**Kick-off: reception android for trade fairs**

Organisers and showroom owners hire us to draw visitors to a stand. They want a life-size female android, standing on its own base, that greets people, talks, looks about, waves and gestures with lifelike face and hands. The body is to look like silver armour, in a relaxed stance with the weight on one leg. It need not walk. We plan 50 a year.

Targets:
- Height 1.55 to 1.95 m with the arms down; base no more than 700 mm across; mass no more than 70 kg.
- It stands free, as halls forbid floor anchors, and must not tip when pushed with 50 N at 1.4 m.
- Each hand holds 0.3 kg in any arm position.
- It bows 12°, turns its trunk 25° and its head 50° to each side, and swings a waving hand 30° there and back in 1.2 s. The mouth opens three times a second in speech.
- Use: ten hours a day, indoors, dry, 10 to 35 °C, with visitors within reach.
- Worn hand skins are changed at the fair with hand tools, within 30 minutes.

Interfaces: a cabinet behind the figure holds the dialogue computer and a 48 V supply, good for 25 A, and for 38 A during 4 s. Continuous draw is at most 800 W. A 9 mm supply cable and a 6 mm Ethernet cable arrive across the floor.

Safety: one stop button on the figure and one at the cabinet, to ISO 13850. A stop must drop neither trunk nor arms, and restarting must be a deliberate act.

Factory cost: €25,000 at most.

We have a normal animatronics workshop: silicone room, paint booth, lathes, vacuum former, welding bay, printers, machining centres, laminating and electronics benches. Suppliers offer castings, injection mouldings, gears, sheet work, motors and circuit boards.

# The design

**What the hall asks of the figure**

The push gives 50 N × 1.4 m = 70 N·m at the floor. A straight, level arm is the other main case. I allow 2 kg of arm at 0.27 m from the shoulder, and 0.3 kg in the palm at 0.54 m: 5.3 + 1.6 = 6.9 N·m. The masses are estimates until the parts are weighed.

**1. A base heavy enough to stand free, light enough to carry**

The base is a 580 mm disc of 12 mm S235 plate, about 25 kg, on 15 rubber pads close to its rim. The back is cut straight and has no pad there, so the nearest tipping line is 278 × cos 22.5° = 257 mm from the centre. With the centre of mass 100 mm off centre toward it, 59 kg resists 579 N × 0.157 m = 91 N·m, or 65 N at 1.4 m.

- A 500 mm disc would hold only about 40 N.
- A 700 mm disc would weigh 36 kg and bring the figure to just over 70 kg.

**2. Rigid legs in a relaxed stance**

The right leg leans 3° and the left 13°, with the feet 415 mm apart. Each is a 30 × 30 × 3 mm square steel tube. If one leg took the whole push, the lowest cross hole would see 50 × 1.34 = 67 N·m on 2.1 cm³, or 32 MPa.

Round tube would do as well for strength. Square tube gives the armour flat seats and can't turn in a joint. A milled 6061 knee with 50 mm spigots and five M6 bolts joins the tubes; the same knee serves both legs. A 10 mm steel crossmember bolts across the hips.

**3. A waist where two small drives share both tilts**

With both arms straight ahead in a 15° bow, the waist holds 17 kg × 9.81 × 0.23 m × sin 15° + 2 × 6.9 = 24 N·m.

- One 70 mm module on each tilt axis would give 25 N·m. That is little margin, at 1.15 kg each, and one would sit on the other.
- Two 52 mm modules of 0.5 kg, side by side in the pelvis, push rods from 28 mm cranks to points 44 mm ahead of the pivot. Together they give 2 × 12 × 44/28 = 38 N·m; I count on 36. Moving against each other, they lean the trunk sideways.

I choose the second. The pivot is a C45 cross on four 10 mm shoulder screws in PTFE-lined bushes. A 70 mm module above it turns the chest, and its output bearing carries everything above. A bow puts up to 24 N·m across it, and the push, 0.1 m higher, adds 50 × 0.1 = 5 N·m. So the bearing must be rated for at least 29 N·m of tilting moment.

**4. Arms from three sizes of joint module**

Bought modules hold motor, planetary gear, bearing, encoder and driver. Separate motors and gears would need housings of our own, which 50 figures a year don't repay.

| Axis | Needed, N·m | Rated, N·m |
|---|---|---|
| Shrug | 6.9 + 3.4 kg × 9.81 × 0.109 m = 10.5 | 23 |
| Shoulder pitch, roll | 6.9 | 12 |
| Elbow, upper-arm twist | 2.1 | 5 |
| Wrist flexion | 0.30 | 0.4 |

The elbow figure is 0.75 kg at 0.16 m plus the payload at 0.31 m; the wrist's is 0.17 kg at 0.075 m plus the payload at 0.06 m. Brackets are 5 and 6 mm 6061, shaped so that one drawing serves both arms when turned over.

**5. Hands with their motors in the forearm**

The wrist has the least margin, so I keep the five finger servos out of the palm; they would add 45 g beyond it. Each pulls two cords in PTFE sheaths that bow round the wrist. A finger gets 0.15 × 10/8 = 0.19 N·m at the knuckle. A crossed wire link curls the middle joint too, so one servo works the whole finger. As the tip then turns twice as far as the knuckle, it presses with 1.4 to 2.1 N.

**6. A neck that leaves room for a face**

Modules stacked for nod and lean would fill the neck's height and set the two pivots apart. Instead, two servos in the chest tilt one universal joint through 196 mm rods. Nodding 20° in a 15° bow, the head asks 2.5 kg × 9.81 × 0.08 m × sin 35° = 1.1 N·m, against 2.1 rated. A 40 mm module turns the head above it.

Six small servos move eyes and lids, one the jaw. Eight more draw cords to studs moulded inside the silicone face.

**7. Armour without moulds**

There are 35 different painted shells. At some €8,000 a tool, injection moulds would cost €280,000, or €5,600 a figure in the first year: over a fifth of the cost aim. Vacuum forming is cheap but gives no screw bosses. I print the shells in PA12, 3 mm thick on the legs and mostly 2.5 mm above, with bosses built in, and paint them. The shins exceed our printer's bed, so they part below the knee.

**8. Power, cables and stopping**

All drives at peak draw 37.1 A. The modules' ratings add up to 665 W; servos at a third of stall add about 76 W, controller and sound 18 W. For the coils of 13 brakes and two relays I allow 8 W each, 120 W in all. Left alone, that could come to 37.1 + 0.4 + 2.5 = 40.0 A at peak and 879 W in steady use, more than the cabinet may give. So the controller shares out the modules' current limits, and holds all drives together to 34 A for at most 4 s, to 22 A beyond that, and to 640 W on average.

The floor cables plug into the left calf and run up inside the leg. At each joint the lead hangs in a free loop; through the waist I allow 366 mm for an estimated need of 345. A power board feeds five fused branches through two relays in series. The stop button in the back, or a watchdog, opens both, and only the start button closes them again. Thirteen of the 16 modules have spring brakes. The forearm and neck-turn modules carry hardly any weight and go without.

**Making**

- Laser-cut: base, crossmember and chest plates. Threads in plate edges replace angle brackets.
- Sawn and welded: leg tubes with foot and hip plates, in a jig that sets the stance.
- Milled: brackets, cranks and waist parts.
- Turned: column, neck post, arm bones, hubs and hip caps.
- Printed in PA12: shells, skull, forearm frames, palms and finger bones. Eyeballs, lids and teeth are resin.
- Moulded in silicone: face, neck and hands. The glove is in lapping pieces, so each comes off its core.
- Bought: 16 modules, 31 servos, ball links, universal joints, controller, converters, speakers, connectors and wig.

**Assembly and service**

1. Bolt the welded shins to the base; add knees, thighs and the pelvis with its drives.
2. Fit fork, cross, waist plate and rods.
3. Build the chest frame with its shrug drives and mount it on the turning module; add power board, shoulder carriages and neck.
4. Fit the waist, leg and chest shells, pulling the neck skin on before the collar plates.
5. Build each arm outward from the shoulder; tension the cords, pull on the skins, then fit the arm's shells.
6. Build the head; fit face, lashes and wig. The wig lifts off on hook-and-loop strips.

**Check against the brief**

- Height: met, 1.76 m. Base: met, 580 mm.
- Mass: 59 kg estimated; to be weighed.
- Push: 65 N calculated; to be tested.
- Payload: within every joint rating above, but skin and sheaths also load wrist and fingers; to be tested. The grip isn't shown: the thumb's 2.1 N pinches 0.3 kg only with a friction coefficient of 0.7 or more, so the grasp has to be worked out for the objects to be held.
- Bow 15°, head turn at least 57° from the stance: met. The chin can meet a collar plate if the head also nods and leans fully, so the controller must limit the three together.
- Trunk turn: missed to the left. The joint allows 30° each way from the hips, but the stance already takes 12° of that, which leaves 18° of the 25° asked. The left limit must go to 37°, with shell clearances and the waist's cable loops worked out for it before release.
- Wave: met; it peaks at 79°/s against 120.
- Speech: 94°/s against 150, with the chin skin to stretch; to be tested.
- Supply: with the drives capped, calculated peak 34 + 0.4 + 2.5 = 36.9 of 38 A, and after 4 s 22 + 0.4 + 2.5 = 24.9 of 25 A; continuous draw 640 + 18 + 120 = 778 of 800 W. All three margins are thin; to be measured.
- Stop: brakes hold trunk and arms, and only the start button restarts the drives. The cabinet's button must cut the 48 V supply, which opens both relays too. The head's tilts and the wrists have none, so head and hands may sink. To be tested to ISO 13850.
- Visitors within reach: missed, as arms, elbows and waist can still pinch them, and the turning module's bearing isn't proven.
- Ten-hour duty, heat and skin change: to be tested.
- Cost: not costed; the parts list and our hours must be priced against the €25,000 before release. Printed shells, bought modules, rigid legs and shared brackets serve it.

Trade-offs I accept: a hanging arm meets the ribs below 14° from plumb, and hands can reach the trunk. A lowered shoulder takes another 2°, so the controller stops a hanging arm at 17°, and it refuses any move that would bring a hand to the trunk.

Three hazards I don't accept. A visitor's hand can be caught between arm and trunk, so the arm drivers' trip levels must be set by measured squeezing force. Elbows and waist stand open; the drivers trip on excess current, and pinching needs a test. The elbow's peak of 11 N·m puts 275 N on a finger 40 mm from its pivot, and the waist far more, so padded gaiters must close both; their shape has to be worked out round the cable loops, and their drag measured. The turning module's bearing needs its supplier's moment rating. If that is below 29 N·m, the trunk could come down on someone, and a module of the same size with a crossed-roller output bearing must take its place.

The model that follows has no gaiters, measured trip levels, proven bearing or wider trunk turn yet, and all four hold up its release, as does the costing. The controller's current cap and its arm and neck limits are to come with its software.

design.py (build123d, millimetres) builds the pieces and their assembly, and ends with product, the parts list, where each made piece names the folder of its shop programs. Its other words: bodies: what moves as one, the first standing still; joins: how the copies of a body hold; joints: a tree, each at 0 in the pose drawn; loops: pins that close a linkage; couples: gears, screws, belts and cables; followers: pushed along until they touch; springs: their two ends; cables: drawn only; order: each copy with the way it comes from, and how far; show: about six seconds of the product at work; bends: pressed aside as the other moves; yearly: how many are made in a year; spec: the ratings, loads, sizes and flows of such a product; drives: what moves each axis; tools: tool points with their payload. Part 1 of 5:

FILE: design.py
"""Female exhibition android on a stand.

Every limb has its own frame: x to her left, y to her back, z up. Left pieces are drawn, right ones mirrored.
A sculpted body is a list of rows (z, x0, x1, y0, y1, fullness[, widest line]); fullness 2 is an ellipse.
"""

import math
from collections import defaultdict
from contextlib import contextmanager
from functools import cache

from build123d import *


X, Y, Z = Vector(1, 0, 0), Vector(0, 1, 0), Vector(0, 0, 1)
ORIGIN = (0, 0, 0)
SIDES = {"Left": 1, "Right": -1}
WALL, LEG_WALL = 2.5, 3  # printed shells
SEAM = 0.4  # each half of a shell stands back from its parting by this
LIP, LIP_T, LIP_PLAY = 4, 3, 0.15  # a shell that could turn about its screws has lips over the edge of the plate that carries it

PELVIS_AT, PELVIS_TURN, PELVIS_DROP = (-12, 5, 1000), -18, 6
ANKLE_AT = {"Left": (273, 28), "Right": (-142, 20)}
FOOT_TURN = -6
WAIST_POSE = dict(pitch=0, roll=-3.5, yaw=12)
NECK_POSE = dict(pitch=2, roll=7, yaw=3)
ARM_POSE = {
    "Left": dict(pitch=-3, roll=18.5, twist=-7, elbow=7, forearm=2, wrist=-16, bend=10, fingers=(3, 4, 5, 6, 6)),
    "Right": dict(pitch=2, roll=20, twist=6, elbow=91, forearm=46, wrist=-3, bend=5, fingers=(11, 21, 22, 20, 5)),
}

# ---- Threads: pitch, clearance hole, countersink, cap head, key. Every screw in metal is set with medium thread locker
THREAD = {2: (0.4, 2.4, 4.4, 3.8, 1.5), 3: (0.5, 3.4, 6.8, 5.5, 2.5), 4: (0.7, 4.5, 9.1, 7, 3), 5: (0.8, 5.5, 11.3, 8.5, 4),
          6: (1.0, 6.6, 13.5, 10, 5), 8: (1.25, 9, 18, 13, 6), 10: (1.5, 11, 22.5, 16, 8)}
TAPPING_PILOT, TAPPING_CLEAR = 1.7, 2.6  # for 2.2 screws in nylon
TAPPING_WALL = 5  # what such a screw takes hold in
LEAD_IN, EDGE, PIN_GRIP, SKIN_GRIP, GLUE_GAP = 0.4, 0.5, 0.05, 0.6, 0.06

# ---- Bought joint modules: the case ends at z = 0, the output flange stands OUTPUT_Z above it
DRIVE_70 = dict(name="Drive 70", d=70, length=80, ring=58, spigot=54, flange=50, circle=36, screw=4, screws=6)
DRIVE_52 = dict(name="Drive 52", d=52, length=50, ring=45, spigot=36, flange=32, circle=22, screw=3, screws=4)
DRIVE_46 = dict(name="Drive 46", d=46, length=50, ring=39, spigot=30, flange=27, circle=19, screw=3, screws=6)
DRIVE_40 = dict(name="Drive 40", d=40, length=42, ring=33, spigot=28, flange=26, circle=19, screw=3, screws=4)
TILT_DRIVE = DRIVE_52 | dict(name="Tilt drive", back_ring=34, socket=22)
OUTPUT_Z, MOUNT_T, PILOT_D, DRIVE_THREAD = 7, 5, 10, 7
COVER_SCREW = dict(head=5, key=2, inset=4.5)
PLUG, PLUG_HEAD, PLUG_FROM_END = (12, 7, 4.5), (16, 8, 7), 7  # a plug's head is its grip, and a lead leaves each end of it along the case
DRIVE_PLATE, DRIVE_PLATE_T, DRIVE_PLATE_SCREW = (56, 60), 8, 21
CRANK_R, CRANK_T = 28, 6

# ---- Bought servos: lugs seat on z = 0, the output turns about z
NECK_SERVO = dict(length=40, width=20, below=28, top=10, face=15, arm=20, offset=10, lug=24, lug_t=2.5, screw=3, horn=4)
MICRO_SERVO = dict(length=23, width=12, below=16, top=6, face=9.5, arm=10, offset=5.5, lug=14, lug_t=1.5, screw=2, horn=2)
SLIM_SERVO = dict(length=23, width=8, below=12, top=5, face=8.5, arm=11, offset=7, lug=14, lug_t=1.5, screw=2, horn=2)
PULLEY_D, PULLEY_Z, PULLEY_GROOVES = 8, (6, 10), (7.1, 8.9)

# ---- Bought ball links and universal joints
BIG_BALL = dict(r=6.5, half=7, collar=7.4, bore=5.1, eye=19, width=6, rod=6, swivel=28)
NECK_BALL = dict(r=4, half=5, collar=4.6, bore=3.1, eye=11, width=4, rod=4, swivel=28)  # its plain rod buckles at 600 N; a servo gives 225
SMALL_BALL = dict(r=2.6, half=3, collar=2.9, bore=2.1, eye=7, width=2, rod=2, swivel=33)
EYE_BALL = SMALL_BALL | dict(collar=2.7, width=1.4, rod=1.2, swivel=43)  # narrow, for the yaw link leans by the eye's whole pitch
BALL_INSERT, BALL_BOSS_D, EYE_BOSS_D = 3, 5.4, 4.8  # length of the M2 insert under a small ball, and its bosses
LINKS = {"Waist rod": (BIG_BALL, 166), "Shrug rod": (BIG_BALL, 148), "Neck rod": (NECK_BALL, 196), "Long wrist link": (SMALL_BALL, 74.5),
         "Short wrist link": (SMALL_BALL, 37.5), "Eye link": (EYE_BALL, 49), "Lid link": (EYE_BALL, 30)}
NECK_JOINT, NECK_PIN, NECK_PIN_R = dict(d=16, half=17, shank=0), (2.5, 8), 5.5
WRIST_JOINT = dict(d=8, half=10, shank=12, square=True)
EYE_JOINT = dict(d=6, half=7, shank=4)

# ---- Base and legs; a leg's frame starts at the hip, on the axis of its post
BASE_AT, BASE_D, BASE_T, BASE_FLAT, BASE_FLAT_TURN = (61, -29), 580, 12, 269, -10
PAD_H, PAD_CIRCLE, PADS = 3, 556, 16  # right at the rim, but for the one at the flat
FLOOR_Z = PAD_H + BASE_T
FOOT_PLATE_T, FOOT_BOLTS = 15, (-76, -52, -28, 28)
POST, POST_WALL, POST_R = 30, 3, 5  # welded square tube EN 10305-5: its bore is 23.4 at the least, with round corners and a seam
SPIGOT, SPIGOT_CHAMFER, SEAM_GROOVE, VEE_UNDER = 23.3, 2.5, 2, 1  # the knee's spigots clear those corners and the seam
ANKLE_Z, HIP_AT = 160, (101, 14, 0)
KNEE_TOP, KNEE_BOTTOM, KNEE_SPIGOT, KNEE_PLATE_T, KNEE_NOSE = -335, -425, 50, 3, (19, -28)
KNEE_BOLTS = {"thigh": (KNEE_TOP + 15, KNEE_TOP + 38), "knee": (KNEE_BOTTOM + 19,), "shin": (KNEE_BOTTOM - 15, KNEE_BOTTOM - 38)}
KNEE_BOSS_D, KNEE_BEVEL = 14, 4
BOOT_SCREWS, SHIN_SCREWS, THIGH_SCREWS, WING_SCREWS = (45, 100), (-600, -780), (-165, -255), (-100, -122)
SHIN_JOINT_Z, GUARD_SCREW = -490, -482  # a shin is longer than the printer's bed and is parted here
BOSS_FLOOR = 7
INLET_Z, INLET_LEAN, INLET_T, INLET_THREAD, INLET_WINDOW = -645, 30, 3, 8, (-23, 29, 3, 44)  # the floor cables plug into a plate on the left shin's post
INLETS = {"Supply": dict(at=(14, 18), thread=20, nut=24, bore=14, grip=25, length=50, cable=9),
          "Data": dict(at=(-11, 13), thread=12, nut=15, bore=8, grip=15, length=45, cable=6)}
BOOT = [(-3, -35, 35, -112, 44, (1.6, 2.6), -30), (10, -38, 38, -114, 46, (1.6, 2.6), -30), (26, -37, 37, -98, 48, (1.7, 2.5), -22),
        (44, -35, 35, -72, 50, (1.9, 2.4), -10), (70, -32, 32, -53, 50, 2.2, 0), (100, -28, 28, -42, 45, 2.3, 0),
        (130, -25, 25, -35, 32, 2.5, 0), (160, -23, 23, -32, 26, 2.7, 0), (185, -22, 22, -31, 25, 2.8, 0)]
SHIN = [(-885, -39, 39, -48, 42, 2.4), (-830, -33, 33, -41, 36, 2.4), (-780, -28, 28, -34, 32, 2.3), (-710, -25, 28, -29, 36, 2.2),
        (-630, -30, 38, -33, 50, (1.9, 2.2)), (-560, -40, 47, -42, 62, (1.8, 2.2)), (-480, -46, 46, -55, 52, (1.9, 2.2)),
        (-430, -48, 42, -64, 40, 2.2), (-385, -47, 40, -70, 36, 2.4)]
THIGH = [(-400, -51, 39, -60, 44, 2.3), (-330, -51, 37, -64, 38, 2.3), (-270, -54, 42, -72, 36, 2.2), (-195, -63, 59, -88, 44, 2.2),
         (-110, -75, 77, -99, 58, 2.2), (-45, -72, 81, -98, 62, 2.2), (15, -64, 77, -94, 62, 2.3), (65, -54, 68, -87, 56, 2.4),
         (115, -41, 55, -78, 46, 2.6), (160, -26, 38, -68, 34, 2.8)]
HIP_LINER = [(-140, -58, 58, -80, 40, 2.2), (-100, -68, 68, -90, 49, 2.2), (-70, -66, 70, -89, 49, 2.2), (-40, -62, 68, -84, 47, 2.2), (0, -58, 62, -72, 44, 2.2)]

# ---- Pelvis; its frame lies between the hips
CROSSMEMBER_Z, HIP_PLATE_T, HIP_PLATE_X, HIP_BOLT = (-25, -15), 10, 106, (24, 28)
HIP_CAP_AT, HIP_CAP_D, HIP_CAP_T, HIP_CAP_EDGE, TILT_SPLAY = (60, -96, 15), 46, 6, 1.5, 28
PELVIS_PLATE_SCREWS, HIP_COVER_SCREWS = (-66, -78), (-8, 24)
HIP_COVER = [(-38, 61, 158, -60, 51, 3), (-5, 69, 156, -57, 51, 3), (30, 72, 147, -50, 48, 3), (62, 76, 131, -37, 42, 2.6), (84, 84, 114, -20, 30, 2.3), (92, 92, 104, -4, 14, 2)]
COLUMN_D, COLUMN_CIRCLE, COVER_SCREWS = 40, 28, (80, 128)
WAIST_Z = 185

# ---- Waist; its frame starts at the cross
CROSS_T, CROSS_R, EAR, EAR_HALF, FORK_Z = 16, 14, (25, 33), 10, (-32, -22)
# Each trunnion is a shoulder screw ISO 7379 that sits 6.5 deep in the cross. At peak torque in all three axes it bears 1.4 kN:
# 71 MPa of bending, and 18 MPa on its bush
TRUNNION = dict(d=10, length=16, thread=8, stud=13, head=16, high=7, key=5)
WAIST_BUSH, END_PLAY, HEAD_PLAY = dict(d=12, length=9, flange=18, rim=1), 0.1, 0.5
PIVOT_RING = (TRUNNION["head"] + 1, 34, 3)  # a bright cover round the front trunnion's head
CROSS = 2 * (EAR[0] - WAIST_BUSH["rim"] - END_PLAY)
WAIST_PLATE_Z, WAIST_PLATE_X, WAIST_BALL_AT, BELT_SCREW_Y = (19, 27), 70, (50, -44, -4), 2
SHOULDER_Z = 240

# ---- Chest; its frame lies between the shoulders
CHEST_FLOOR_Z, CHEST_FLOOR_X, BULKHEAD_Y, BULKHEAD_X, SHELF_Z = (-126, -120), 98, (37, 43), 72, (40, 45)
FRAME_SCREW_X, TRUNK_HOLE, TRUNK_HOLE_D = 30, (48, 24), 20
SHRUG_CAP_AT, SHRUG_SPLAY = (86, -56, -156), 20
SHRUG_PIN = dict(d=8, length=80, thread=6, stud=11, head=13, high=5.5, key=4)  # ISO 7379
SHRUG_PIVOT_X, CHEEK_Y, SHRUG_BALL_AT = 36, (30, 35.8), (92, 42.8, -10)
SHOULDER_X, PITCH_FACE_X = 145, 102
NECK_SERVO_AT = (38, BULKHEAD_Y[0], -48)
BREAST_SCREWS, RIB_SCREWS, BACK_SCREWS = (-70, -105), (-24, -8), ((60, -105), (60, -30))
PANEL_SCREW, COLLAR_POST, GRILLE_SCREWS = (14, -84), (66, 0), ((70, -58), (94, -112))
SHELF_X, COLLAR_TOE_HALF = 76, 9
SPEAKER_AT, SPEAKER_D, SPEAKER_LUG = (48, -98, -90), 42, 25
CELL_PITCH, CELL_RIB, GRILLE_Y, GRILLE_SAG, GRILLE_HALF, GRILLE_T, GRILLE_SEAT = (9.5, 7.5), 1.6, -119, 20, 92, 2.5, 2
BOARD, BOARD_T, BOARD_R, BOARD_HOLE, BOARD_Z, SPACER_H = (130, 84), 1.6, 3, (60, 37), -70, 8
CONTROLLER, CONTROLLER_Z = (88, 58, 16), -72
NETWORK_AT, RJ45, RJ45_BOOT = (28, 4), (11.7, 8, 14), (14, 13, 14)  # the jack is in the controller's lid, with 58 of room before it
CONVERTER, CONVERTER_Z = (35, 18, 9), -106
AMPLIFIER, AMPLIFIER_Z = (36, 22, 10), 20
BUTTONS, BUTTON_WALL = {"Stop button": ((0, 89, -52), 16), "Start button": ((0, 87, -88), 12)}, 4  # each one's seat in the back cover, and its thread
# Each plug sits on a side edge or (0) the top edge, at a place along it, and has so many Micro-Fit poles (the supply is an XT60).
# The five branches are wired alike, and each other plug fits its own socket only
BOARD_PLUGS = {"supply": (1, -18, 0), "left arm": (1, 18, 6), "right arm": (-1, 18, 6), "shrugs": (-1, -2, 6), "waist": (-1, -22, 6), "head": (0, -12, 6),
               "stop": (0, -34, 8), "controller": (0, 10, 10), "amplifier": (0, 30, 4)}
VOLTS, BRANCH_AMPS = 48, {"waist": 9.2, "shrugs": 4.2, "left arm": 9.3, "right arm": 9.3, "head": 5.1}  # with all of a branch's drives at their peak
PEG_D, PEG_IN, PEG_PITCH = 3, 4.7, {4: 0, 6: 0, 8: 4.7, 10: 7.7}
CHEST = [(-172, -106, 106, -112, 70, 3), (-130, -117, 117, -126, 82, 3), (-100, -125, 125, -132, 88, 3), (-70, -126, 126, -131, 90, 3),
         (-40, -119, 119, -116, 90, 3), (-10, -109, 109, -92, 87, 3.2), (20, -106, 106, -74, 79, 3.6), (52, -104, 104, -62, 64, 3.8)]
NECK = [(4, -86, 86, -72, 66, 2.8), (28, -86, 86, -63, 64, 2.8), (48, -84, 84, -55, 60, 2.7), (60, -72, 72, -48, 56, 2.4), (73, -55, 55, -43, 51, 2.2),
        (90, -44, 44, -41, 46, 2.1), (112, -41, 41, -40, 43, 2.1), (156, -40, 40, -38, 42, 2.1)]
NECK_Z, NECK_PLATE_Z, NECK_BALL_AT, NECK_POST_D = 130, (17, 25), (20, 21, 21), 20

# ---- Arm; its frame starts where shoulder pitch and roll cross
ROLL_FACE_Y, BRACKET_T = 21, 6
ROLL_RANGE = (0, 80)  # a hanging arm meets the ribs below 14; the rest is for an arm that is raised forward
YOKE_TOP, CAP_FOOT, CAP_HINGE, CAP_SCREWS, CAP_PAD_X = 22, 7, (-12, 0, 58), (-9, 9), 54.7
CAP_SPRING = dict(wire=0.7, r=2.8, low=3.2, high=8.8, leg=12, peg=10, peg_d=3, lean=45)
BONE_TOP, BONE_D, BONE_BORE, BONE_CIRCLE, BONE_FLANGE = -44, 30, 12, 21, 5
TWIST_FACE_Z, ELBOW_Z, ELBOW_FACE_X = -188, -230, 20
SLEEVE_SEAM_Z, SLEEVE_BONE_SCREWS = -84, (-66, -112)
SLEEVE_SCREWS = ((27, -72), (27, -97), (-27, -97), (28, -182), (-28, -182))
SLEEVE = [(-202, -35, 35, -34, 36, 2.3), (-150, -35, 35, -36, 36, 2.2), (-85, -37, 37, -39, 39, 2.3), (-30, -36, 39, -41, 42, 2.8), (14, -30, 35, -39, 41, 3)]
SHELF_DROP, SHELF_HALF, CUFF_END, CUFF_BAND, CUFF_SHELF_SCREWS, CUFF_SCREWS = 39, 19, -97, -79, (0, 21), ((25, -66), (-25, -66))
CUFF = [(-103, -31, 31, -31, 31, 2), (-80, -32, 32, -32, 32, 2.05), (-45, -33, 36, -32, 33, 2.3), (-4, -33, 37, -30, 35, 2.6)]

# ---- Forearm, from the twist flange, and hand, from the wrist; +x is the back of the left hand, the thumb lies toward -y
WRIST_Z, SKIN, LINER, LINER_PLAY = -162, 2, 1.5, 0.1  # under each skin lies a printed shell
HUB_D, HUB_T, CUP_D, CUP_FLOOR = 38, 6, 47.6, 3
LINER_Z, LINER_SCREWS, LINER_FLOOR = (-4, -146), ((20, -63), (14, -139)), 2.5  # the skin's bead hooks over the shell's top edge, inside the cuff
LINER_POST = (6, 0.8)  # it takes the shells' lower screws, and stands off centre so that the wrist links pass it
FINGER_SERVO_Z, SERVO_PITCH, SPINE_X, SPINE_STEP, SPINE_RIB = -14, 10, 8.5, 4, (17.2, 20)  # on steps, so that each cord clears the pulleys below
STOP_WALL, RAIL_X, FOREARM_CONVERTER = (-66.5, -61.5), (-14, 11.5), (-10, 0, -28)
WRIST_SERVOS, WRIST_BALL_AT = {"Long wrist link": (-1, 0, -89), "Short wrist link": (1, 2.5, -123)}, (-8, 11.5, 0)
WRIST_SPACER_D, WRIST_EAR = 4, (3, 5.8)
FOREARM = [(-168, -19.6, 19.6, -24.6, 24.6, 2.3), (-135, -19.6, 19.6, -23.5, 23.5, 2.3), (-95, -22, 22, -25, 25, 2.2), (-50, -26, 26, -27.5, 27.5, 2.1),
           (-12, -27.4, 27.4, -27.4, 27.4, 2), (3, -27.4, 27.4, -27.4, 27.4, 2)]
PALM = [(-96, -10.2, 10.2, -38.4, 38.4, 4.8), (-82, -11.6, 12, -39.5, 39.5, 3.8), (-62, -14, 13, -39, 37, 2.9), (-42, -17, 14, -37, 33, 2.6), (-22, -17, 15, -28, 27, 2.4),
        (-8, -16.6, 16.4, -22.5, 22.5, 2.3), (0, -17, 17, -22, 22, 2.3), (10, -14, 14, -20, 20, 2.3)]
KNUCKLE_Z, KNUCKLE_R, KNUCKLE_PIN, KNUCKLE_SEAT = -88, 7.6, 2, 1.85  # a coiled pin is 0.2 larger until its seat squeezes it
PALM_LINER_Z, PALM_WALL, HEM_FOLD = (-18, -78), 6.5, 1  # a fully curled finger folds the skin's hem by so much
# A tendon pair turns each finger at its knuckle, and a crossed wire link from the palm curls its middle joint as far again
FINGER_BONE, FINGER_HALF, FINGER_RANGE, TONGUE, FINGER_PLAY, TIP_D, TIP_ROOT = (12, 36), 5.6, 70, 3, 0.3, 7, 8
LINK_ARM, LINK_WIRE, LINK_BEND, LINK_LEG, LINK_HOLE = 3.8, 1.5, 1.5, 3.9, 1.7
LINK_Y = (TONGUE + LINK_WIRE) / 2 + FINGER_PLAY
TENDON_R, TENDON_Y, GROOVE, CORD_D, BUS_D = 5, -4.2, 1.2, 0.8, 1.6  # a servo's lead is flat, of four cores, and this thick
SHEATH_D, SHEATH_SEAT, CORD_HOLE = 2, (2.1, 3), 1.2  # each cord runs in a PTFE sheath 1 x 2, which butts in a seat at each end
ADJUSTER, ADJUSTER_OUT = dict(thread=3, length=9, head=4.5, high=5), 1.5  # one for each pair of tendons, which press it toward the frame
ADJUSTER_BOSS = (5.4, 2.5)
# From the elbow down: where a digit's adjuster and its plain seat lie across the stop wall, and the lanes that their sheaths take
TENDONS = {"index": ((-7, 3), (-2, 5)), "little": ((7, 8), (2, 7)), "middle": ((-10, 2), (-2, 4)), "ring": ((10, 9), (2, 6)), "thumb": ((-13, 0), (-3.5, 1))}
# Each pair of sheaths bellies out so far in the palm (the thumb's above the wrist), and gives up that length as the wrist bends
SHEATH_SLACK = {"index": (-10, 0, 4), "little": (-7, -12, 10), "middle": (-10, -5, 7), "ring": (-10, 8, 3), "thumb": (-8, 3, 1)}
FINGERS = {"index": ("Long finger skin", -27.6), "middle": ("Middle finger skin", -9.2), "ring": ("Long finger skin", 9.2), "little": ("Little finger skin", 27.6)}
DIGITS = (*FINGERS, "thumb")
FINGERTIP_R = 5.8
ROOT_SKINS, TIP_BONES = {"Finger root skin": (8.7, 7.6), "Thumb root skin": (9.2, 8)}, {"Long tip bone": 38, "Short tip bone": 21}
FINGER_SKINS = {"Long finger skin": (80, "Finger root skin", "Long tip bone"), "Middle finger skin": (86, "Finger root skin", "Long tip bone"),
                "Little finger skin": (64, "Finger root skin", "Short tip bone"), "Thumb skin": (62, "Thumb root skin", "Short tip bone")}
THUMB_AT, THUMB_SPREAD, THUMB_DIP, THUMB_TURN = (-11, -34, -46), 22, 20, 60

# ---- Head; its frame starts at the neck joint
HEAD = [(-31.5, -4, 4, -64, 10, 2, -54), (-29.5, -13, 13, -73, 24, 2, -48), (-25, -22, 22, -79, 31, 2, -40), (-17, -32, 32, -82, 36, 2, -30), (-5, -42, 42, -85, 44, 2.05, -20),
        (12, -53, 53, -88, 52, 2.15, -12), (35, -62, 62, -88, 62, (2.45, 2.2), -10), (60, -66, 66, -86, 75, (2.8, 2.3), -10),
        (82, -66, 66, -82, 85, (3.1, 2.3), -10), (105, -67, 67, -86, 90, (2.9, 2.3), -10), (135, -66, 66, -83, 88, (2.6, 2.3), -6),
        (160, -58, 58, -68, 75, 2.3, 0), (180, -43, 43, -48, 55, 2.2, 0), (194, -20, 20, -22, 28, 2.1, 0)]
WIG = [(-52, -88, 112, -74, 112, 2.3, 10), (-12, -96, 113, -85, 117, 2.3, 10), (50, -92, 103, -92, 113, 2.35, 8), (100, -86, 92, -97, 108, 2.4, 5),
       (135, -79, 83, -92, 100, 2.3, 5), (165, -67, 71, -77, 86, 2.2, 4), (188, -50, 53, -55, 65, 2.1, 4), (201, -31, 33, -32, 42, 2, 4), (207, -6, 8, -4, 12, 2, 4)]
FACE_SKIN, MASK_Y, SKULL_SPLIT, CROWN_Z = 2.5, -11, 32, 190
FRINGE_Z, WIG_HEM = 101, -37
EYE_AT, EYE_R, EYE_TILT, IRIS_D, LID_R = (34, -62, 82), 15, 7, 15, (15.5, 16.6)
MOUTH_Z, NOSE_Z = 9, 39
EYE_BALLS = {"pitch": (0, 3, 11), "yaw": (11, 3, 0), "lid": (0, 13.5, 17)}  # from the eye's centre
EYE_SERVOS = {"pitch": (-11.5, 52, 22), "yaw": (0, 52, -11.5), "lid": (-11.5, 36, 31.5)}
DECK_Z, DECK_X, DECK_BACK = (74, 80), 54, 66
EYE_FRAME_SCREW, LID_BRIDGE_SCREW, LID_BRIDGE_T, RACK_SCREWS, SKULL_SCREW_Y, SKULL_BACK_X = (6, -26), (5, -48), 2, ((0, 28), (0, 48)), 22, 14
JAW_AT, JAW_SEAT_X, TEETH_Y, TEETH_R = (0, -8, 48), 40, -83, 30
LID_PIN, LID_PIVOT_X, LID_PIVOT_PIN = (3, 36), (17.2, 19.4), (2, 4)  # a lid turns on a pin at each corner of its eye
CORD_SERVO_AT, RACK_FOOT, RACK_Y, RACK_BAR, RACK_CONVERTERS = (24, 32, 90), 4, (20, 58), (36, 17, 22), (101, 121)
SKULL_SCREWS = (DECK_X, SKULL_SCREW_Y, sum(DECK_Z) / 2), (RACK_BAR[0], SKULL_SCREW_Y, 136)  # into deck and rack, on each side
SKIN_STUDS, STUD_D, STUD_HEAD = ((16, -77, 56), (42, -61, 136)), 5, 6
# Each cord is looped round a stud of the skin, and draws it along a slot in the skull toward the seat of its sheath.
# The skin's own stretch, some 5 N, brings it back. Where each stud's neck lies, and the way that it goes
SKIN_PULLS = {"mouth corner": ((26, -74, 21), (2, 1, 2)), "lip": ((11, -80.5, 24), (0, 0, 1)), "cheek": ((42, -65.5, 42), (2, 1, 13)), "brow": ((25, -77, 112), (0, 1, 8))}
PULL_RANGE, PULL_SLOT, PULL_STUD_D, PULL_SEAT = 160, 12, 4, 17  # the pulley winds 11.2 of cord


# ======================================================================== features

def rod(a, b, d):
    a, b = Vector(a), Vector(b)
    return Solid.make_cylinder(d / 2, (b - a).length, Plane(a, z_dir=b - a))


def block(x0, x1, y0, y1, z0, z1):
    return Solid.make_box(abs(x1 - x0), abs(y1 - y0), abs(z1 - z0), Plane((min(x0, x1), min(y0, y1), min(z0, z1))))


def ball(at, r):
    return Solid.make_sphere(r, Plane(at))


def capsule(top, bottom, length):
    """Two balls of these radii, at z = 0 and at -length, and the cone that touches both."""
    rise = (top - bottom) / length
    a, b = (Vector(r * math.sqrt(1 - rise**2), 0, z - r * rise) for r, z in ((top, 0), (bottom, -length)))
    poles = Z * top, Z * (-length - bottom)
    edges = [Edge.make_tangent_arc(poles[0], X, a), Edge.make_line(a, b), Edge.make_tangent_arc(b, b - a, poles[1]), Edge.make_line(poles[1], poles[0])]
    return Solid.revolve(Face(Wire(edges)), 360, Axis.Z)


def outline(points):
    """A face through corners (u, v), or (u, v, radius) where they are rounded."""
    corners, ends = [Vector(*p[:2]) for p in points], []
    for k, p in enumerate(points):
        here = corners[k]
        if len(p) == 2:
            ends.append((here, None, here))
            continue
        back, on = (corners[k - 1] - here).normalized(), (corners[(k + 1) % len(points)] - here).normalized()
        half = math.acos(back.dot(on)) / 2
        leg = p[2] / math.tan(half)
        ends.append((here + back * leg, here + (back + on).normalized() * (p[2] / math.sin(half) - p[2]), here + on * leg))
    edges = []
    for k, (start, middle, end) in enumerate(ends):
        if (ends[k - 1][2] - start).length > 1e-6:
            edges.append(Edge.make_line(ends[k - 1][2], start))
        if middle is not None:
            edges.append(Edge.make_three_point_arc(start, middle, end))
    return Face(Wire(edges))


def both_sides(points):
    """Half an outline, and its mirror image in u."""
    return [*points, *((-p[0], *p[1:]) for p in reversed(points) if p[0])]


def prism(points, axis, low, high):
    """An outline drawn along an axis: it is given in (y, z) for "x", in (x, z) for "y" and in (x, y) for "z"."""
    plane, way = {"x": (Plane.YZ.offset(low), X), "y": (Plane.XZ.offset(-low), Y), "z": (Plane.XY.offset(low), Z)}[axis]
    return Solid.extrude(plane * (points if isinstance(points, Face) else outline(points)), way * (high - low))


def teardrop(r, half, reach):
    """A round end of radius r, whose flanks run on to the corners (+-half, reach)."""
    side = math.copysign(1, reach)
    turn = math.atan2(abs(reach), half) - math.acos(r / math.hypot(half, reach))
    touch = Vector(r * math.cos(turn), side * r * math.sin(turn))
    corners = [touch, Vector(half, reach), Vector(-half, reach), Vector(-touch.X, touch.Y)]
    return Face(Wire([*(Edge.make_line(a, b) for a, b in zip(corners, corners[1:])), Edge.make_three_point_arc(corners[-1], (0, -side * r), touch)]))


def join(*solids):
    add(list(solids), clean=False)


def cut(*solids):
    add(list(solids), mode=Mode.SUBTRACT, clean=False)


def keep(solid):
    add(solid, mode=Mode.INTERSECT, clean=False)


def mirrored(left):
    with BuildPart() as right:
        add(left.mirror(Plane.YZ), clean=False)
    return right.part


def spot(at=ORIGIN, z=Z, x=None, side=1):
    """A place with its z and x directions; side = -1 gives the same place on her right."""
    flip = lambda v: Vector(side * Vector(v).X, Vector(v).Y, Vector(v).Z)
    x = x if x is not None else (Y if abs(Vector(z).normalized().X) > 0.7 else X)
    z = flip(z).normalized()
    return Location(Plane(flip(at), x_dir=flip(x) - z * flip(x).dot(z), z_dir=z))


def point(frame, at=ORIGIN):
    return (frame * Pos(Vector(at))).position


def heading(frame, way):
    return point(frame, way) - frame.position


def circle(d, count, frame=Location(), z=0, start=45):
    """Points on a bolt circle about a frame's z."""
    return [point(frame, (d / 2 * math.cos(a := math.radians(start + 360 * k / count)), d / 2 * math.sin(a), z)) for k in range(count)]


def pair(at):
    return [Vector(at), Vector(-at[0], at[1], at[2])]


# ---- Machined holes: each starts at its points and goes in along "way"

def hole(points, way, d, depth, kind="drill", sink=0, blind=False):
    """kind: "drill", "tap" (d is the thread), "ream", "bore" or "seat" (bored to a flat floor); sink: diameter of a 90 degree countersink or lead-in."""
    way, tools = Vector(way).normalized(), []
    for at in map(Vector, points):
        section = [(0, 0), (max(sink, d) / 2, 0), *([(d / 2, (sink - d) / 2)] if sink else []), (d / 2, depth)]
        if blind:
            core, deep = (d - THREAD[d][0], depth + 3 * THREAD[d][0]) if kind == "tap" else (d, depth)
            section += [*([(core / 2, depth), (core / 2, deep)] if kind == "tap" else []), (0, deep + 0.3 * core)]
        else:
            section.append((0, depth))
        tools.append(Solid.revolve(Plane.XZ * outline(section), 360, Axis.Z).moved(spot(at, way)))
    add(tools, mode=Mode.SUBTRACT)


def vee(a, b, way, depth):
    """A chamfer or groove: a 90 degree cutter runs over a face from a, which is clear of the piece, to b, with its tip "depth" further along "way"."""
    a, b, way = Vector(a), Vector(b), Vector(way).normalized()
    run = Solid.extrude(Plane(a, x_dir=way, z_dir=b - a) * outline([(0, -depth), (depth, 0), (0, depth)]), b - a)
    end = Solid.revolve(Plane(b, x_dir=way, z_dir=b - a) * outline([(0, 0), (depth, 0), (0, depth)]), 180, Axis(b, way))
    add(run.fuse(end), mode=Mode.SUBTRACT)


def clear(points, way, thread, depth):
    hole(points, way, THREAD[thread][1], depth)


def countersunk(points, way, thread, depth):
    hole(points, way, THREAD[thread][1], depth, sink=THREAD[thread][2])


def tapped(points, way, thread, depth, blind=True):
    hole(points, way, thread, depth, "tap", blind=blind)


def reamed(points, way, d, depth):
    hole(points, way, d, depth, "ream", d + 2 * LEAD_IN)


def pin_seat(points, way, d, depth):
    """Reamed under size in a printed piece, so that it grips a steel pin."""
    hole(points, way, d - PIN_GRIP, depth, "ream")


def bush_seats(axis):
    """Reamed H7 in line through both ears of a fork."""
    reamed([axis * EAR[1]], -axis, WAIST_BUSH["d"], 2 * EAR[1])


def case_seat(drive, frame):
    """Spigot bore and screw ring for a joint module whose case ends on the frame's z = 0."""
    inward = heading(frame, -Z)
    hole([frame.position], -inward, drive["spigot"], MOUNT_T, "bore", drive["spigot"] + 2 * LEAD_IN)
    countersunk(circle(drive["ring"], 4, frame, MOUNT_T), inward, drive["screw"], MOUNT_T)


def output_seat(drive, frame, thickness):
    """Pilot bore and screw ring for a piece that lies on a module's output; the frame is the flange's face."""
    inward = heading(frame, -Z)
    reamed([frame.position], -inward, PILOT_D, thickness)
    countersunk(circle(drive["circle"], drive["screws"], frame, thickness, flange_start(drive)), inward, drive["screw"], thickness)


def flange_start(drive):
    return 45 if drive["screws"] == 4 else 0


# ---- Printed holes, as solids to cut

def sunk_hole(at, way, thread, floor, reach=90):
    """A screw's way through a boss whose foot is at "at", and the well for its head above the floor."""
    at, way = Vector(at), Vector(way).normalized()
    return rod(at - way, at + way * floor, THREAD[thread][1]).fuse(rod(at + way * floor, at + way * reach, THREAD[thread][3] + 0.8))


def insert_hole(at, way, thread):
    at, way = Vector(at), Vector(way).normalized()
    return rod(at - way, at + way * (2 * thread + 1.5), thread + 1)


def ball_insert_hole(at, way, play=0):
    at, way = Vector(at), Vector(way).normalized()
    return rod(at - way * 0.2, at + way * (BALL_INSERT + 1), 3 + play)


def pilot_hole(at, way, depth=6.5):
    at, way = Vector(at), Vector(way).normalized()
    return rod(at - way * 0.2, at + way * depth, TAPPING_PILOT)


def sheath_seat(at, way, wall):
    """A sheath comes from "way" and butts at "at"; its cord goes on through the wall."""
    at, way = Vector(at), Vector(way).normalized()
    return rod(at, at + way * (SHEATH_SEAT[1] + 0.5), SHEATH_SEAT[0]).fuse(rod(at + way, at - way * wall, CORD_HOLE))


def servo_seat(servo, frame, room=1):
    """Window, room for the lugs and the two pilot holes of a servo."""
    half, wide, middle = servo["length"] / 2 + 0.2, servo["width"] / 2 + 0.2, -servo["offset"]
    window = block(middle - half, middle + half, -wide, wide, -servo["below"] - 0.5, 1)
    lugs = block(middle - servo["lug"] - 2.7, middle + servo["lug"] + 2.7, -wide, wide, 0, room * servo["face"])
    return [window.fuse(lugs, *(pilot_hole(at, -Z) for at in servo_lugs(servo))).moved(frame)]


def servo_lugs(servo, z=0):
    return [(-servo["offset"] + s * servo["lug"], 0, z) for s in (1, -1)]


# ======================================================================== sculpted and faceted bodies

def stations(rows, count):
    """Rows at even steps, on curves that pass through the given ones and never overshoot them."""
    flat = [(*r[:5], *(r[5] if isinstance(r[5], tuple) else (r[5], r[5])), r[6] if len(r) > 6 else (r[3] + r[4]) / 2) for r in rows]
    steps = [math.hypot(b[0] - a[0], max(abs(v - u) for u, v in zip(a[1:5], b[1:5]))) for a, b in zip(flat, flat[1:])]
    rates = [[(v - u) / h for u, v in zip(a, b)] for a, b, h in zip(flat, flat[1:], steps)]
    slopes = [rates[0], *([2 * p * q / (p + q) if p * q > 0 else 0 for p, q in zip(a, b)] for a, b in zip(rates, rates[1:])), rates[-1]]
    out = []
    for i in range(count):
        s, k = i * sum(steps) / (count - 1), 0
        while k < len(steps) - 1 and s > steps[k]:
            s, k = s - steps[k], k + 1
        t, h = s / steps[k], steps[k]
        out.append([(1 + 2 * t) * (1 - t) ** 2 * a + t * (1 - t) ** 2 * h * p + t * t * (3 - 2 * t) * b + t * t * (t - 1) * h * q
                    for a, b, p, q in zip(flat[k], flat[k + 1], slopes[k], slopes[k + 1])])
    return out


def inset(rows, wall):
    """The same stations, one wall further in."""
    out = []
    for k, row in enumerate(rows):
        a, b = rows[max(k - 1, 0)], rows[min(k + 1, len(rows) - 1)]
        leans = [math.atan2((b[i] - a[i]) * (-1) ** i, b[0] - a[0]) for i in range(1, 5)]
        rise = wall * math.sin(min(leans, key=abs) if min(leans) * max(leans) > 0 else 0)
        sides = [row[i] - (-1) ** i * (wall - rise * math.sin(lean)) / math.cos(lean) for i, lean in enumerate(leans, 1)]
        out.append([row[0] + rise, *sides, *row[5:]])
    return out


def sculpt(rows, wall=0, relief=None, count=20, around=28, crowd=0):
    """A smooth solid through rows; with a wall, the room inside it. relief moves each point of it, crowd draws the points to the front."""
    wires = []
    for z, x0, x1, y0, y1, front, back, mid in inset(stations(rows, count), wall):
        points = []
        for k in range(around):
            t = math.tau * k / around
            s, c = math.sin(t + crowd * math.sin(t)), math.cos(t + crowd * math.sin(t))
            n = back if c > 0 else front
            r = (abs(s) ** n + abs(c) ** n) ** (-1 / n)
            p = Vector((x0 + x1) / 2 - (x1 - x0) / 2 * r * s, mid + (y1 - mid if c > 0 else mid - y0) * r * c, z)
            points.append(relief(p) if relief else p)
        wires.append(Wire([Edge.make_spline(points, periodic=True, parameters=list(range(around + 1)))]))
    return Solid.make_loft(wires)


def mound(u, v=0):
    return math.exp(-u * u - v * v)


def step(u):
    return (1 + math.tanh(u)) / 2


def facets(grid, wall, upright=False):
    """A faceted panel through a grid of corners; its wall lies toward (along a row) x (row to row). upright: the wall is measured level."""
    grid = [[Vector(p) for p in row] for row in grid]
    rows, columns = len(grid), len(grid[0])
    cells = [(i, j) for i in range(rows - 1) for j in range(columns - 1)]
    normal = {(i, j): (grid[i + 1][j + 1] - grid[i][j]).cross(grid[i + 1][j] - grid[i][j + 1]).normalized() for i, j in cells}
    if upright:
        normal = {cell: Vector(n.X, n.Y, 0).normalized() for cell, n in normal.items()}

    def behind(i, j):
        near = [normal[cell] for cell in ((i, j), (i - 1, j), (i, j - 1), (i - 1, j - 1)) if cell in normal]
        way = sum(near, Vector()).normalized()
        return grid[i][j] + way * (wall / max(min(way.dot(n) for n in near), 0.7))

    def patch(a, b, c, d):
        return Face.make_surface_from_curves(Edge.make_line(a, b), Edge.make_line(c, d))

    inner = [[behind(i, j) for j in range(columns)] for i in range(rows)]
    rim = [(0, j) for j in range(columns)] + [(i, columns - 1) for i in range(1, rows)]
    rim += [(rows - 1, j) for j in range(columns - 2, -1, -1)] + [(i, 0) for i in range(rows - 2, -1, -1)]
    faces = [patch(g[i][j], g[i][j + 1], g[i + 1][j], g[i + 1][j + 1]) for g in (grid, inner) for i, j in cells]
    faces += [patch(grid[i][j], grid[k][m], inner[i][j], inner[k][m]) for (i, j), (k, m) in zip(rim, rim[1:])]
    return Solid(Shell(faces)).fix()


def across(half_rows):
    """Rows of corners on her left, from the middle outward, completed to run from her right to her left."""
    return [[(-x, y, z) for x, y, z in reversed(row)] + list(row) for row in half_rows]


# ======================================================================== frames that pieces share

PELVIS = Pos(PELVIS_AT) * Rot(Z=PELVIS_TURN) * Rot(Y=PELVIS_DROP)
FOOT = {name: Pos(*at, FLOOR_Z) * Rot(Z=FOOT_TURN) for name, at in ANKLE_AT.items()}
HIP = {name: point(PELVIS, (s * HIP_AT[0], *HIP_AT[1:])) for name, s in SIDES.items()}
LEG = {name: spot(HIP[name], HIP[name] - point(FOOT[name], Z * ANKLE_Z), heading(FOOT[name], X)) for name in SIDES}


INLET = Pos(0, POST / 2, INLET_Z) * Rot(X=INLET_LEAN)  # the plate's upper face; the plugs hang below it


def inlet_frame(name):
    """Under the plate, with z toward the plug."""
    return INLET * spot((*INLETS[name]["at"], -INLET_T), -Z)


def splayed(back, splay, side=1):
    """The frame of a 52 module that lies fore and aft with its closed end at "back"; x points outward."""
    way = Vector(-math.sin(math.radians(splay)), math.cos(math.radians(splay)), 0)
    return spot(Vector(back) + way * DRIVE_52["length"], way, X, side)


def tilt_frame(side=1):
    return splayed(HIP_CAP_AT, TILT_SPLAY, side) * Pos(Z=HIP_CAP_T)


def shrug_frame(side=1):
    return splayed(SHRUG_CAP_AT, SHRUG_SPLAY, side)


def plate_screws(frame, z):
    """Where the two edge screws of a drive plate pass a level plate at height z."""
    return [Vector(p.X, p.Y, z) for s in (1, -1) for p in [point(frame, (s * DRIVE_PLATE_SCREW, 0, MOUNT_T - DRIVE_PLATE_T / 2))]]


def waist_ball(side=1):
    return spot(WAIST_BALL_AT, heading(tilt_frame(), -Z), X, side)


def neck_servo_frame(side=1):
    return spot(NECK_SERVO_AT, -Y, Z, side)


def finger_servo_frame(k, side=1):
    s = -(-1) ** k
    return spot((SPINE_X - k // 2 * SPINE_STEP, s * SLIM_SERVO["offset"], FINGER_SERVO_Z - k * SERVO_PITCH), X, Y * s, side)


def tendon_seats(finger):
    """Where a digit's two cords pass the stop wall, the adjuster's first: each lies in the plane of its pulley's groove."""
    x = finger_servo_frame(list(TENDONS).index(finger)).position.X
    return [Vector(x + groove, y, STOP_WALL[0]) for groove, (y, _) in zip(PULLEY_GROOVES, TENDONS[finger])]


def wrist_servo_frame(link, side=1):
    s, x, z = WRIST_SERVOS[link]
    return spot((x, s * (WRIST_BALL_AT[1] - SMALL_BALL["half"] - MICRO_SERVO["face"]), z), Y * s, -Z, side)


def cap_spring_frame():
    """On the cap's pin: z runs along it, x along the spring's legs, y toward their pegs."""
    lean = math.radians(CAP_SPRING["lean"])
    return spot(CAP_HINGE, Y, (math.cos(lean), 0, math.sin(lean)))


def cap_spring_peg(end, low, high):
    spring = CAP_SPRING
    u, v = end * spring["peg"], spring["r"] + (spring["wire"] + spring["peg_d"]) / 2
    return rod((u, v, low), (u, v, high), spring["peg_d"]).moved(cap_spring_frame())


def thumb_frame(side=1):
    left = Pos(THUMB_AT) * Rot(X=-THUMB_SPREAD) * Rot(Y=THUMB_DIP) * Rot(Z=-THUMB_TURN)
    return spot(THUMB_AT, heading(left, Z), heading(left, X), side)


def knuckle_frame(finger, side=1):
    return thumb_frame(side) if finger == "thumb" else spot((0, FINGERS[finger][1], KNUCKLE_Z), side=side)


def palm_seats(finger, side=1):
    """Where a digit's sheaths end, from its knuckle: the one that curls it, then the one that opens it."""
    return [Vector(x, side * TENDON_Y, 13) for x in (-TENDON_R, 1.5 if finger == "thumb" else TENDON_R)]


def link_eye(x):
    """The wire link hooks into the palm behind the knuckle (x = 1), and into the tip in front of the middle joint (x = -1)."""
    lean = math.radians(FINGER_RANGE / 2)
    return Vector(x * math.cos(lean), 0, -math.sin(lean)) * LINK_ARM


def finger_link_length():
    return (link_eye(1) - link_eye(-1) + Z * FINGER_BONE[1]).length


def tip_angle(curl):
    """How far the link bends the middle joint at a curl of the knuckle."""
    reach = point(Rot(Y=-curl), link_eye(1)) + Z * FINGER_BONE[1]
    swing = math.acos((reach.length**2 + LINK_ARM**2 - finger_link_length() ** 2) / (2 * LINK_ARM * reach.length))
    return 180 + FINGER_RANGE / 2 - math.degrees(math.atan2(reach.Z, reach.X) + swing)


def eye_servo_frame(which, side=1):
    return spot(Vector(EYE_AT) + Vector(EYE_SERVOS[which]), Z if which == "yaw" else X, -Y, side)


def cord_servo_frame(k, side=1):
    s = (-1) ** k
    x, y, z = CORD_SERVO_AT
    return spot((x, y + SLIM_SERVO["offset"] * (1 - s), z + k * SERVO_PITCH), X, Y * -s, side)


def pull_seat(pull, side=1):
    """On the skull, beyond a slot's end: the mouth that a cord enters, with z toward its sheath."""
    at, way = map(Vector, SKIN_PULLS[pull])
    return spot(at + way.normalized() * PULL_SEAT, way.normalized() + Y * 2, side=side)


def rack_seat(k, side=1):
    """On the rack: where a sheath butts, in line with the top of its pulley."""
    x, _, z = cord_servo_frame(k).position
    return spot((x + PULLEY_GROOVES[1], RACK_BAR[1] + SHEATH_SEAT[1], z + PULLEY_D / 2), -Y, side=side)


JAW_SERVO = spot((JAW_SEAT_X, *JAW_AT[1:]), X, -Y)
JAW_X = JAW_SEAT_X + MICRO_SERVO["face"]
JAW_ARM = Vector(0, -0.8, -0.6)


# ======================================================================== leg shells (printed nylon, painted)

def half_shell(outer, room, trims, screws, front):
    """The front or rear half of a leg shell. Screws from behind pass the post and draw both halves onto it."""
    way = -Y if front else Y
    feet = [way * (POST / 2) + Z * z for z in screws]
    with BuildPart() as shell:
        join(outer)
        keep(block(-150, 150, way.Y * SEAM, way.Y * 150, -1000, 300))
        for trim in trims:
            keep(trim)
        cut(room.cut(*(rod(at, at + way * 130, 13) for at in feet)))
        cut(*(insert_hole(at, way, 4) if front else sunk_hole(at, way, 4, BOSS_FLOOR) for at in feet))
    return shell.part


def boot_half(front):
    top = prism([(-130, 0), (70, 0), (70, 132), (20, 138), (-30, 176), (-130, 176)], "x", -60, 60)
    return half_shell(sculpt(BOOT), sculpt(BOOT, LEG_WALL), [top], BOOT_SCREWS, front)


def make_boot_front():
    return boot_half(True)


def make_boot_heel():
    return boot_half(False)


def shin(wall):
    def relief(p):
        """A shield under the knee, and a ridge that runs from each side of it down to the shin's keel."""
        if p.Y > 10:
            return p
        ridge = 2.2 * step((-p.Y - 4 - (-420 - p.Z) * 0.14) / 4) * step((p.Z + 620) / 30)
        shield = wall - 58 - (-402 - p.Z) * 0.02
        return Vector(p.X + ridge * math.tanh(p.X / 15), p.Y + math.log1p(math.exp(shield - p.Y)), p.Z)

    return sculpt(SHIN, wall, relief, 30, 40)


@cache
def shin_section(front, upper):
    facet = [(-90, -470), (-60, -470), (-56.4, -405.3)]  # a flat under the knee
    ends = prism([*facet, (-15, -412), (0, -420), (14, -412), (70, -420), (70, -866), (8, -862), (-20, -826, 30), (-90, -808)], "x", -80, 80)
    joint = [(90, SHIN_JOINT_Z), (-16, SHIN_JOINT_Z), (-34, -545, 12), (-100, -552)]
    end = -380 if upper else -900
    section = prism([*joint, (-100, end), (90, end)], "x", -80, 80)
    return half_shell(shin(0), shin(LEG_WALL), [ends, section], [GUARD_SCREW] if upper else SHIN_SCREWS, front)


def make_left_shin_guard():
    return shin_section(True, True)


def make_right_shin_guard():
    return mirrored(shin_section(True, True))


def make_left_shin_front():
    return shin_section(True, False)


def make_right_shin_front():
    return mirrored(shin_section(True, False))


def make_left_calf_top():
    return shin_section(False, True)


def make_right_calf_top():
    return mirrored(shin_section(False, True))


def make_left_calf():
    x0, x1, near, far = INLET_WINDOW
    with BuildPart() as calf:
        join(shin_section(False, False))
        cut(prism([(x0, near, 8), (x1, near, 8), (x1, far, 8), (x0, far, 8)], "z", -90, 1).moved(INLET))  # for the plugs and a hand on them
    return calf.part


def make_right_calf():
    return mirrored(shin_section(False, False))


@cache
def thigh_half(front):
    top = prism([(1, -11), (95, -103), (95, -420), (-95, -420), (-95, -96), (-60, -120, 22), (-22, -72, 90)], "y", -120, 120)
    arch = prism([(-120, 20), (-120, -296), (-48, -330, 40), (-8, -385, 20), (80, -390), (80, 20)], "x", -100, 100)
    seam = prism([(-42, -90), (-31, -140, 80), (-40, -250, 25), (-70, -272), (-70, -275), (-37.6, -251.3, 27.4), (-28.6, -140, 82.4), (-39.6, -90)], "y", -120, 1)
    with BuildPart() as shell:
        join(half_shell(sculpt(THIGH), sculpt(THIGH, LEG_WALL), [top, arch], THIGH_SCREWS, front))
        if front:  # an open seam parts the inner panel, which hangs on bridges
            cut(seam.cut(*(block(-80, 0, -120, 2, z - 2.5, z + 2.5) for z in (-150, -205)), block(-80, 0, -12, 2, -300, -200)), seam.cut(sculpt(THIGH, 1.2)))
    return shell.part


def make_left_thigh_front():
    return thigh_half(True)


def make_right_thigh_front():
    return mirrored(thigh_half(True))


def make_left_thigh_rear():
    return thigh_half(False)


def make_right_thigh_rear():
    return mirrored(thigh_half(False))


@cache
def make_left_hip_wing():
    edge = [(12, 6), (95, -94), (110, -94), (110, 150), (31, 146), (26, 70, 200)]
    stem = prism([(POST / 2, WING_SCREWS[1] - 8), (30, WING_SCREWS[1] - 8), (68, -82), (68, -62), (100, -62), (100, 30), (46, -50), (POST / 2, WING_SCREWS[0] + 10)], "y", -9, 9)
    with BuildPart() as wing:
        join(sculpt(THIGH))
        keep(prism(edge, "y", -120, 120).fuse(stem))
        cut(sculpt(THIGH, LEG_WALL).cut(stem))  # the stem reaches down inside the thigh to the post
        cut(*(sunk_hole((POST / 2, 0, z), X, 4, BOSS_FLOOR) for z in WING_SCREWS))
    return wing.part


def make_right_hip_wing():
    return mirrored(make_left_hip_wing())


def hip_liner(name):
    """Drawn as a left one. Its top follows the pelvis, which each leg meets at its own angle."""
    feet = [Vector(-POST / 2, 0, z) for z in WING_SCREWS]
    under = LEG[name].inverse() * PELVIS * Pos(Z=CROSSMEMBER_Z[0] - HIP_PLATE_T - 3)
    with BuildPart() as liner:
        join(sculpt(HIP_LINER, count=10))
        keep(prism([(-90, -134), (-4, -134), (80, -104), (80, 0), (-90, 0)], "y", -120, 120))
        keep(block(-300, 300, -200, 200, -300, 0).moved(spot(under.position, heading(under, Z), side=SIDES[name])))
        cut(block(-4, 90, -34, 90, -150, 0), block(-90, 0, 10, 90, -62, 0))
        cut(sculpt(HIP_LINER, 2, count=10).cut(*(rod(at, at - X * 90, 13) for at in feet)))
        cut(*(insert_hole(at, -X, 4) for at in feet))
    return liner.part


def make_left_hip_liner():
    return hip_liner("Left")


def make_right_hip_liner():
    return mirrored(hip_liner("Right"))

# ======================================================================== pelvis and waist shells

@cache
def make_left_hip_cover():
    """It stands on an end of the crossmember, with a skirt in front."""
    top = CROSSMEMBER_Z[1]
    feet = [Vector(HIP_PLATE_X, y, top) for y in HIP_COVER_SCREWS]
    with BuildPart() as cover:
        join(sculpt(HIP_COVER, count=14))
        keep(prism([(-70, -34), (-25, -34), (-25, top), (70, top), (70, 100), (-70, 100)], "x", 68, 170))
        cut((sculpt(HIP_COVER, 2, count=14) & block(70, 170, -70, 70, -50, 86)).cut(*(rod(at, at + Z * 110, 11.5) for at in feet)))
        cut(*(sunk_hole(at, Z, 4, 4, 110) for at in feet), block(60, 170, HIP_AT[1] + HIP_BOLT[1] - 10, 70, top - 1, top + 10))  # room for the bolts
        cut(prism([(60, -46), (69, -46), (82, -24), (60, -24)], "z", -40, top + 0.5))
    return cover.part


def make_right_hip_cover():
    return mirrored(make_left_hip_cover())


def make_pelvis_plate():
    wings = across([[(32, -109, 60), (66, -76, 106), (78, -34, 98)], [(31, -109, 17), (68, -80, 44), (78, -34, 50)]])
    crotch = across([[(27, -107, 12), (33, -92, 12)], [(18, -90, -46), (24, -75, -37)]])
    top = CROSSMEMBER_Z[1]
    with BuildPart() as plate:
        join(facets(wings, WALL), facets(crotch, WALL))
        # a web ties both panels to a foot on the crossmember
        join(prism([(-107.5, 40), (-107.5, 18), (-105.5, 11), (-97.5, top), (PELVIS_PLATE_SCREWS[0] + 7, top), (PELVIS_PLATE_SCREWS[0] + 7, top + 13), (-88, top + 13), (-100, 40)], "x", -6, 6))
        cut(*(insert_hole((0, y, top), Z, 4) for y in PELVIS_PLATE_SCREWS))
        for s in (1, -1):
            cut(rod(point(tilt_frame(s), Z * -80), point(tilt_frame(s)), DRIVE_52["d"] + 3))
            cut(prism([(-52, 68, 3.5), (-20, 68), (-20, 76), (-52, 76, 3.5)], "x", s * 66, s * 90))
    return plate.part


def column_bosses(way, reach):
    """Two bosses that saddle the waist column."""
    return [rod((0, way * 15, z), (0, way * r, z), 13).cut(rod(ORIGIN, Z * 200, COLUMN_D)) for z, r in zip(COVER_SCREWS, reach)]


def make_waist_front_cover():
    lames = across([[(25, -80, 184), (38, -64, 184)], [(33, -89, 146), (45, -70, 154)], [(35, -92, 142), (63, -58, 152)], [(34, -95, 116), (63, -59, 130)],
                    [(31, -91, 113), (59, -58, 126)], [(33, -96, 109), (60, -60, 122)], [(26, -102, 56), (44, -82, 56)]])
    with BuildPart() as cover:
        join(facets(lames, 3, upright=True))
        join(*column_bosses(-1, (97.5, 92)))
        cut(*(insert_hole((0, -COLUMN_D / 2, z), -Y, 4) for z in COVER_SCREWS))
        cut(prism(both_sides([(17, 0, 3), (13, 24, 3)]), "y", -5, 0.8).moved(Pos(0, -87.6, 152) * Rot(X=-13.3)))  # sunk field
    return cover.part


def make_waist_rear_cover():
    rows = across([[(36, 58, -12), (62, 38, -12), (65, 4, -12)], [(36, 58, 52), (65, 35, 52), (65, -48, 52)], [(38, 60, 150), (66, 36, 150), (67, -50, 146)],
                   [(40, 62, 159), (79, 32, 161), (74, -42, 155)], [(40, 62, 182), (81, 30, 174), (74, -28, 178)]])
    with BuildPart() as cover:
        join(facets(rows, 3, upright=True))
        join(*column_bosses(1, (57, 58)))
        cut(*(sunk_hole((0, COLUMN_D / 2, z), Y, 4, BOSS_FLOOR).fuse(rod((0, 10, z), (0, 22, z), THREAD[4][1])) for z in COVER_SCREWS))
    return cover.part


def make_belt_plate():
    band = across([[(44, -80, 28), (64, -62, 52), (80, -30, 52), (82, 30, 52)], [(33, -91, 8), (44, -86, -3), (78, -34, 10), (80, 28, 13)]])
    z, front, back = sum(WAIST_PLATE_Z) / 2, BELT_SCREW_Y - 19, BELT_SCREW_Y + 9
    low, high = WAIST_PLATE_Z[0] - LIP_PLAY, WAIST_PLATE_Z[1] + LIP_PLAY
    groove = prism([(front, low), (back - 1, low), (back, low - 1), (back, high + 1), (back - 1, high), (front, high)], "x", -WAIST_PLATE_X, WAIST_PLATE_X)
    with BuildPart() as belt:
        join(facets(band, WALL))
        for s in (1, -1):
            foot = Vector(s * WAIST_PLATE_X, BELT_SCREW_Y, z)
            join(block(foot.X - s * LIP, s * 78.5, front, back, z - 7, z + 7) - groove)  # it slides onto the waist plate's edge
            cut(sunk_hole(foot, X * s, 3, 6))
            with BuildSketch(Plane.YZ.offset(s * 77.5)), Locations((foot.Y - 5, z)):  # the screw sits in an oblong recess
                SlotOverall(20, 10)
            extrude(amount=s * 10, mode=Mode.SUBTRACT)
            cut(*(rod((s * 50, y + 10, h), (s * 80, y - 6, h), 2.5) for y, h in ((-58, 46), (-62, 40), (-55, 40))))
    return belt.part


# ======================================================================== chest shells

def chest_relief(p):
    """Two raised lobes under the collar bones, a flat between the breasts, and the crease where each of them begins."""
    if p.Y > -20:
        return p
    x = abs(p.X)
    lobe = 11 * step((x - 30 - 0.016 * (p.Z - 6) ** 2) / 5) * step((p.Z + 16) / 9) * step((92 - x) / 14) * step((44 - p.Z) / 12)
    breast = 9 * step((x - 46 - 0.1 * (p.Z + 60)) / 5) * mound((x - 60) / 36, (p.Z + 58) / 27)
    return Vector(p.X, p.Y - lobe - breast, p.Z)


@cache
def chest(wall=0):
    return sculpt(CHEST, wall, chest_relief, 32, 96, 0.4)


def grille_window():
    return both_sides([(86, -140), (89, -100, 40), (60, -64, 55), (0, -59, 300)])


def grille_y(x):
    """The grille is bent to one radius."""
    radius = (GRILLE_HALF**2 + GRILLE_SAG**2) / (2 * GRILLE_SAG)
    return GRILLE_Y + radius - math.sqrt(radius**2 - x * x)


def grille_screws():
    return [p for x, z in GRILLE_SCREWS for p in pair((x, round(grille_y(x)), z))]


def make_breastplate():
    front = both_sides([(135, -127), (135, -72), (100, -32, 60), (95, 38, 8), (52, 38, 14), (28, 15, 10)])
    feet = [(s, Vector(s * BULKHEAD_X, -sum(BULKHEAD_Y) / 2, z)) for s in (1, -1) for z in BREAST_SCREWS]
    bosses = [rod(at, at + X * s * 70, 10) for s, at in feet] + [rod(at, at - Y * 50, 7) for at in grille_screws()]
    with BuildPart() as plate:
        join(chest())
        keep(prism(front, "y", -160, -34))
        cut(prism([(-30, -70), (-47, -44, 30), (-47, 60), (-30, 60)], "x", -140, 140), prism(grille_window(), "y", -160, -80))
        cut(chest(WALL).cut(*bosses))
        cut(*(sunk_hole(at, X * s, 3, 4) for s, at in feet), *(pilot_hole(at, -Y, TAPPING_WALL) for at in grille_screws()))
    return plate.part


def make_grille():
    half, (dx, dz) = GRILLE_HALF, CELL_PITCH
    field = both_sides([(45, -137, 20), (half + 6, -124, 3), (half + 6, -100, 10), (76, -53, 6)])
    w, h = dx * 2 / 3 - CELL_RIB * 0.6, (dz - CELL_RIB) / 2
    cell = [(w, 0), (w / 2, h), (-w / 2, h), (-w, 0), (-w / 2, -h), (w / 2, -h)]
    centres = [(i * dx, -64 - (j + i % 2 / 2) * dz) for i in range(-9, 10) for j in range(9)]
    with BuildPart() as grille:
        with BuildSketch(Plane.XY.offset(-140)):
            with BuildLine():
                ThreePointArc((-half - 8, grille_y(half + 8)), (0, GRILLE_Y), (half + 8, grille_y(half + 8)))
                offset(amount=GRILLE_T, side=Side.LEFT)
            make_face()
        extrude(amount=100)
        keep(prism(field, "y", -140, -80))
        cut(*(prism([(x + u, z + v) for u, v in cell], "y", -140, -80) for x, z in centres if (x / 90) ** 4 + (max(z + 99, 0) / 37) ** 2 < 1 and z > -131 + abs(x) / 9))
        for at in grille_screws():
            join(rod(at, at + Y * 2.5, 7))
            cut(rod(at, at - Y * 6, 8), rod(at + Y * GRILLE_SEAT, at + Y * 9, 5), rod(at - Y, at + Y * 5, TAPPING_CLEAR))
    return grille.part
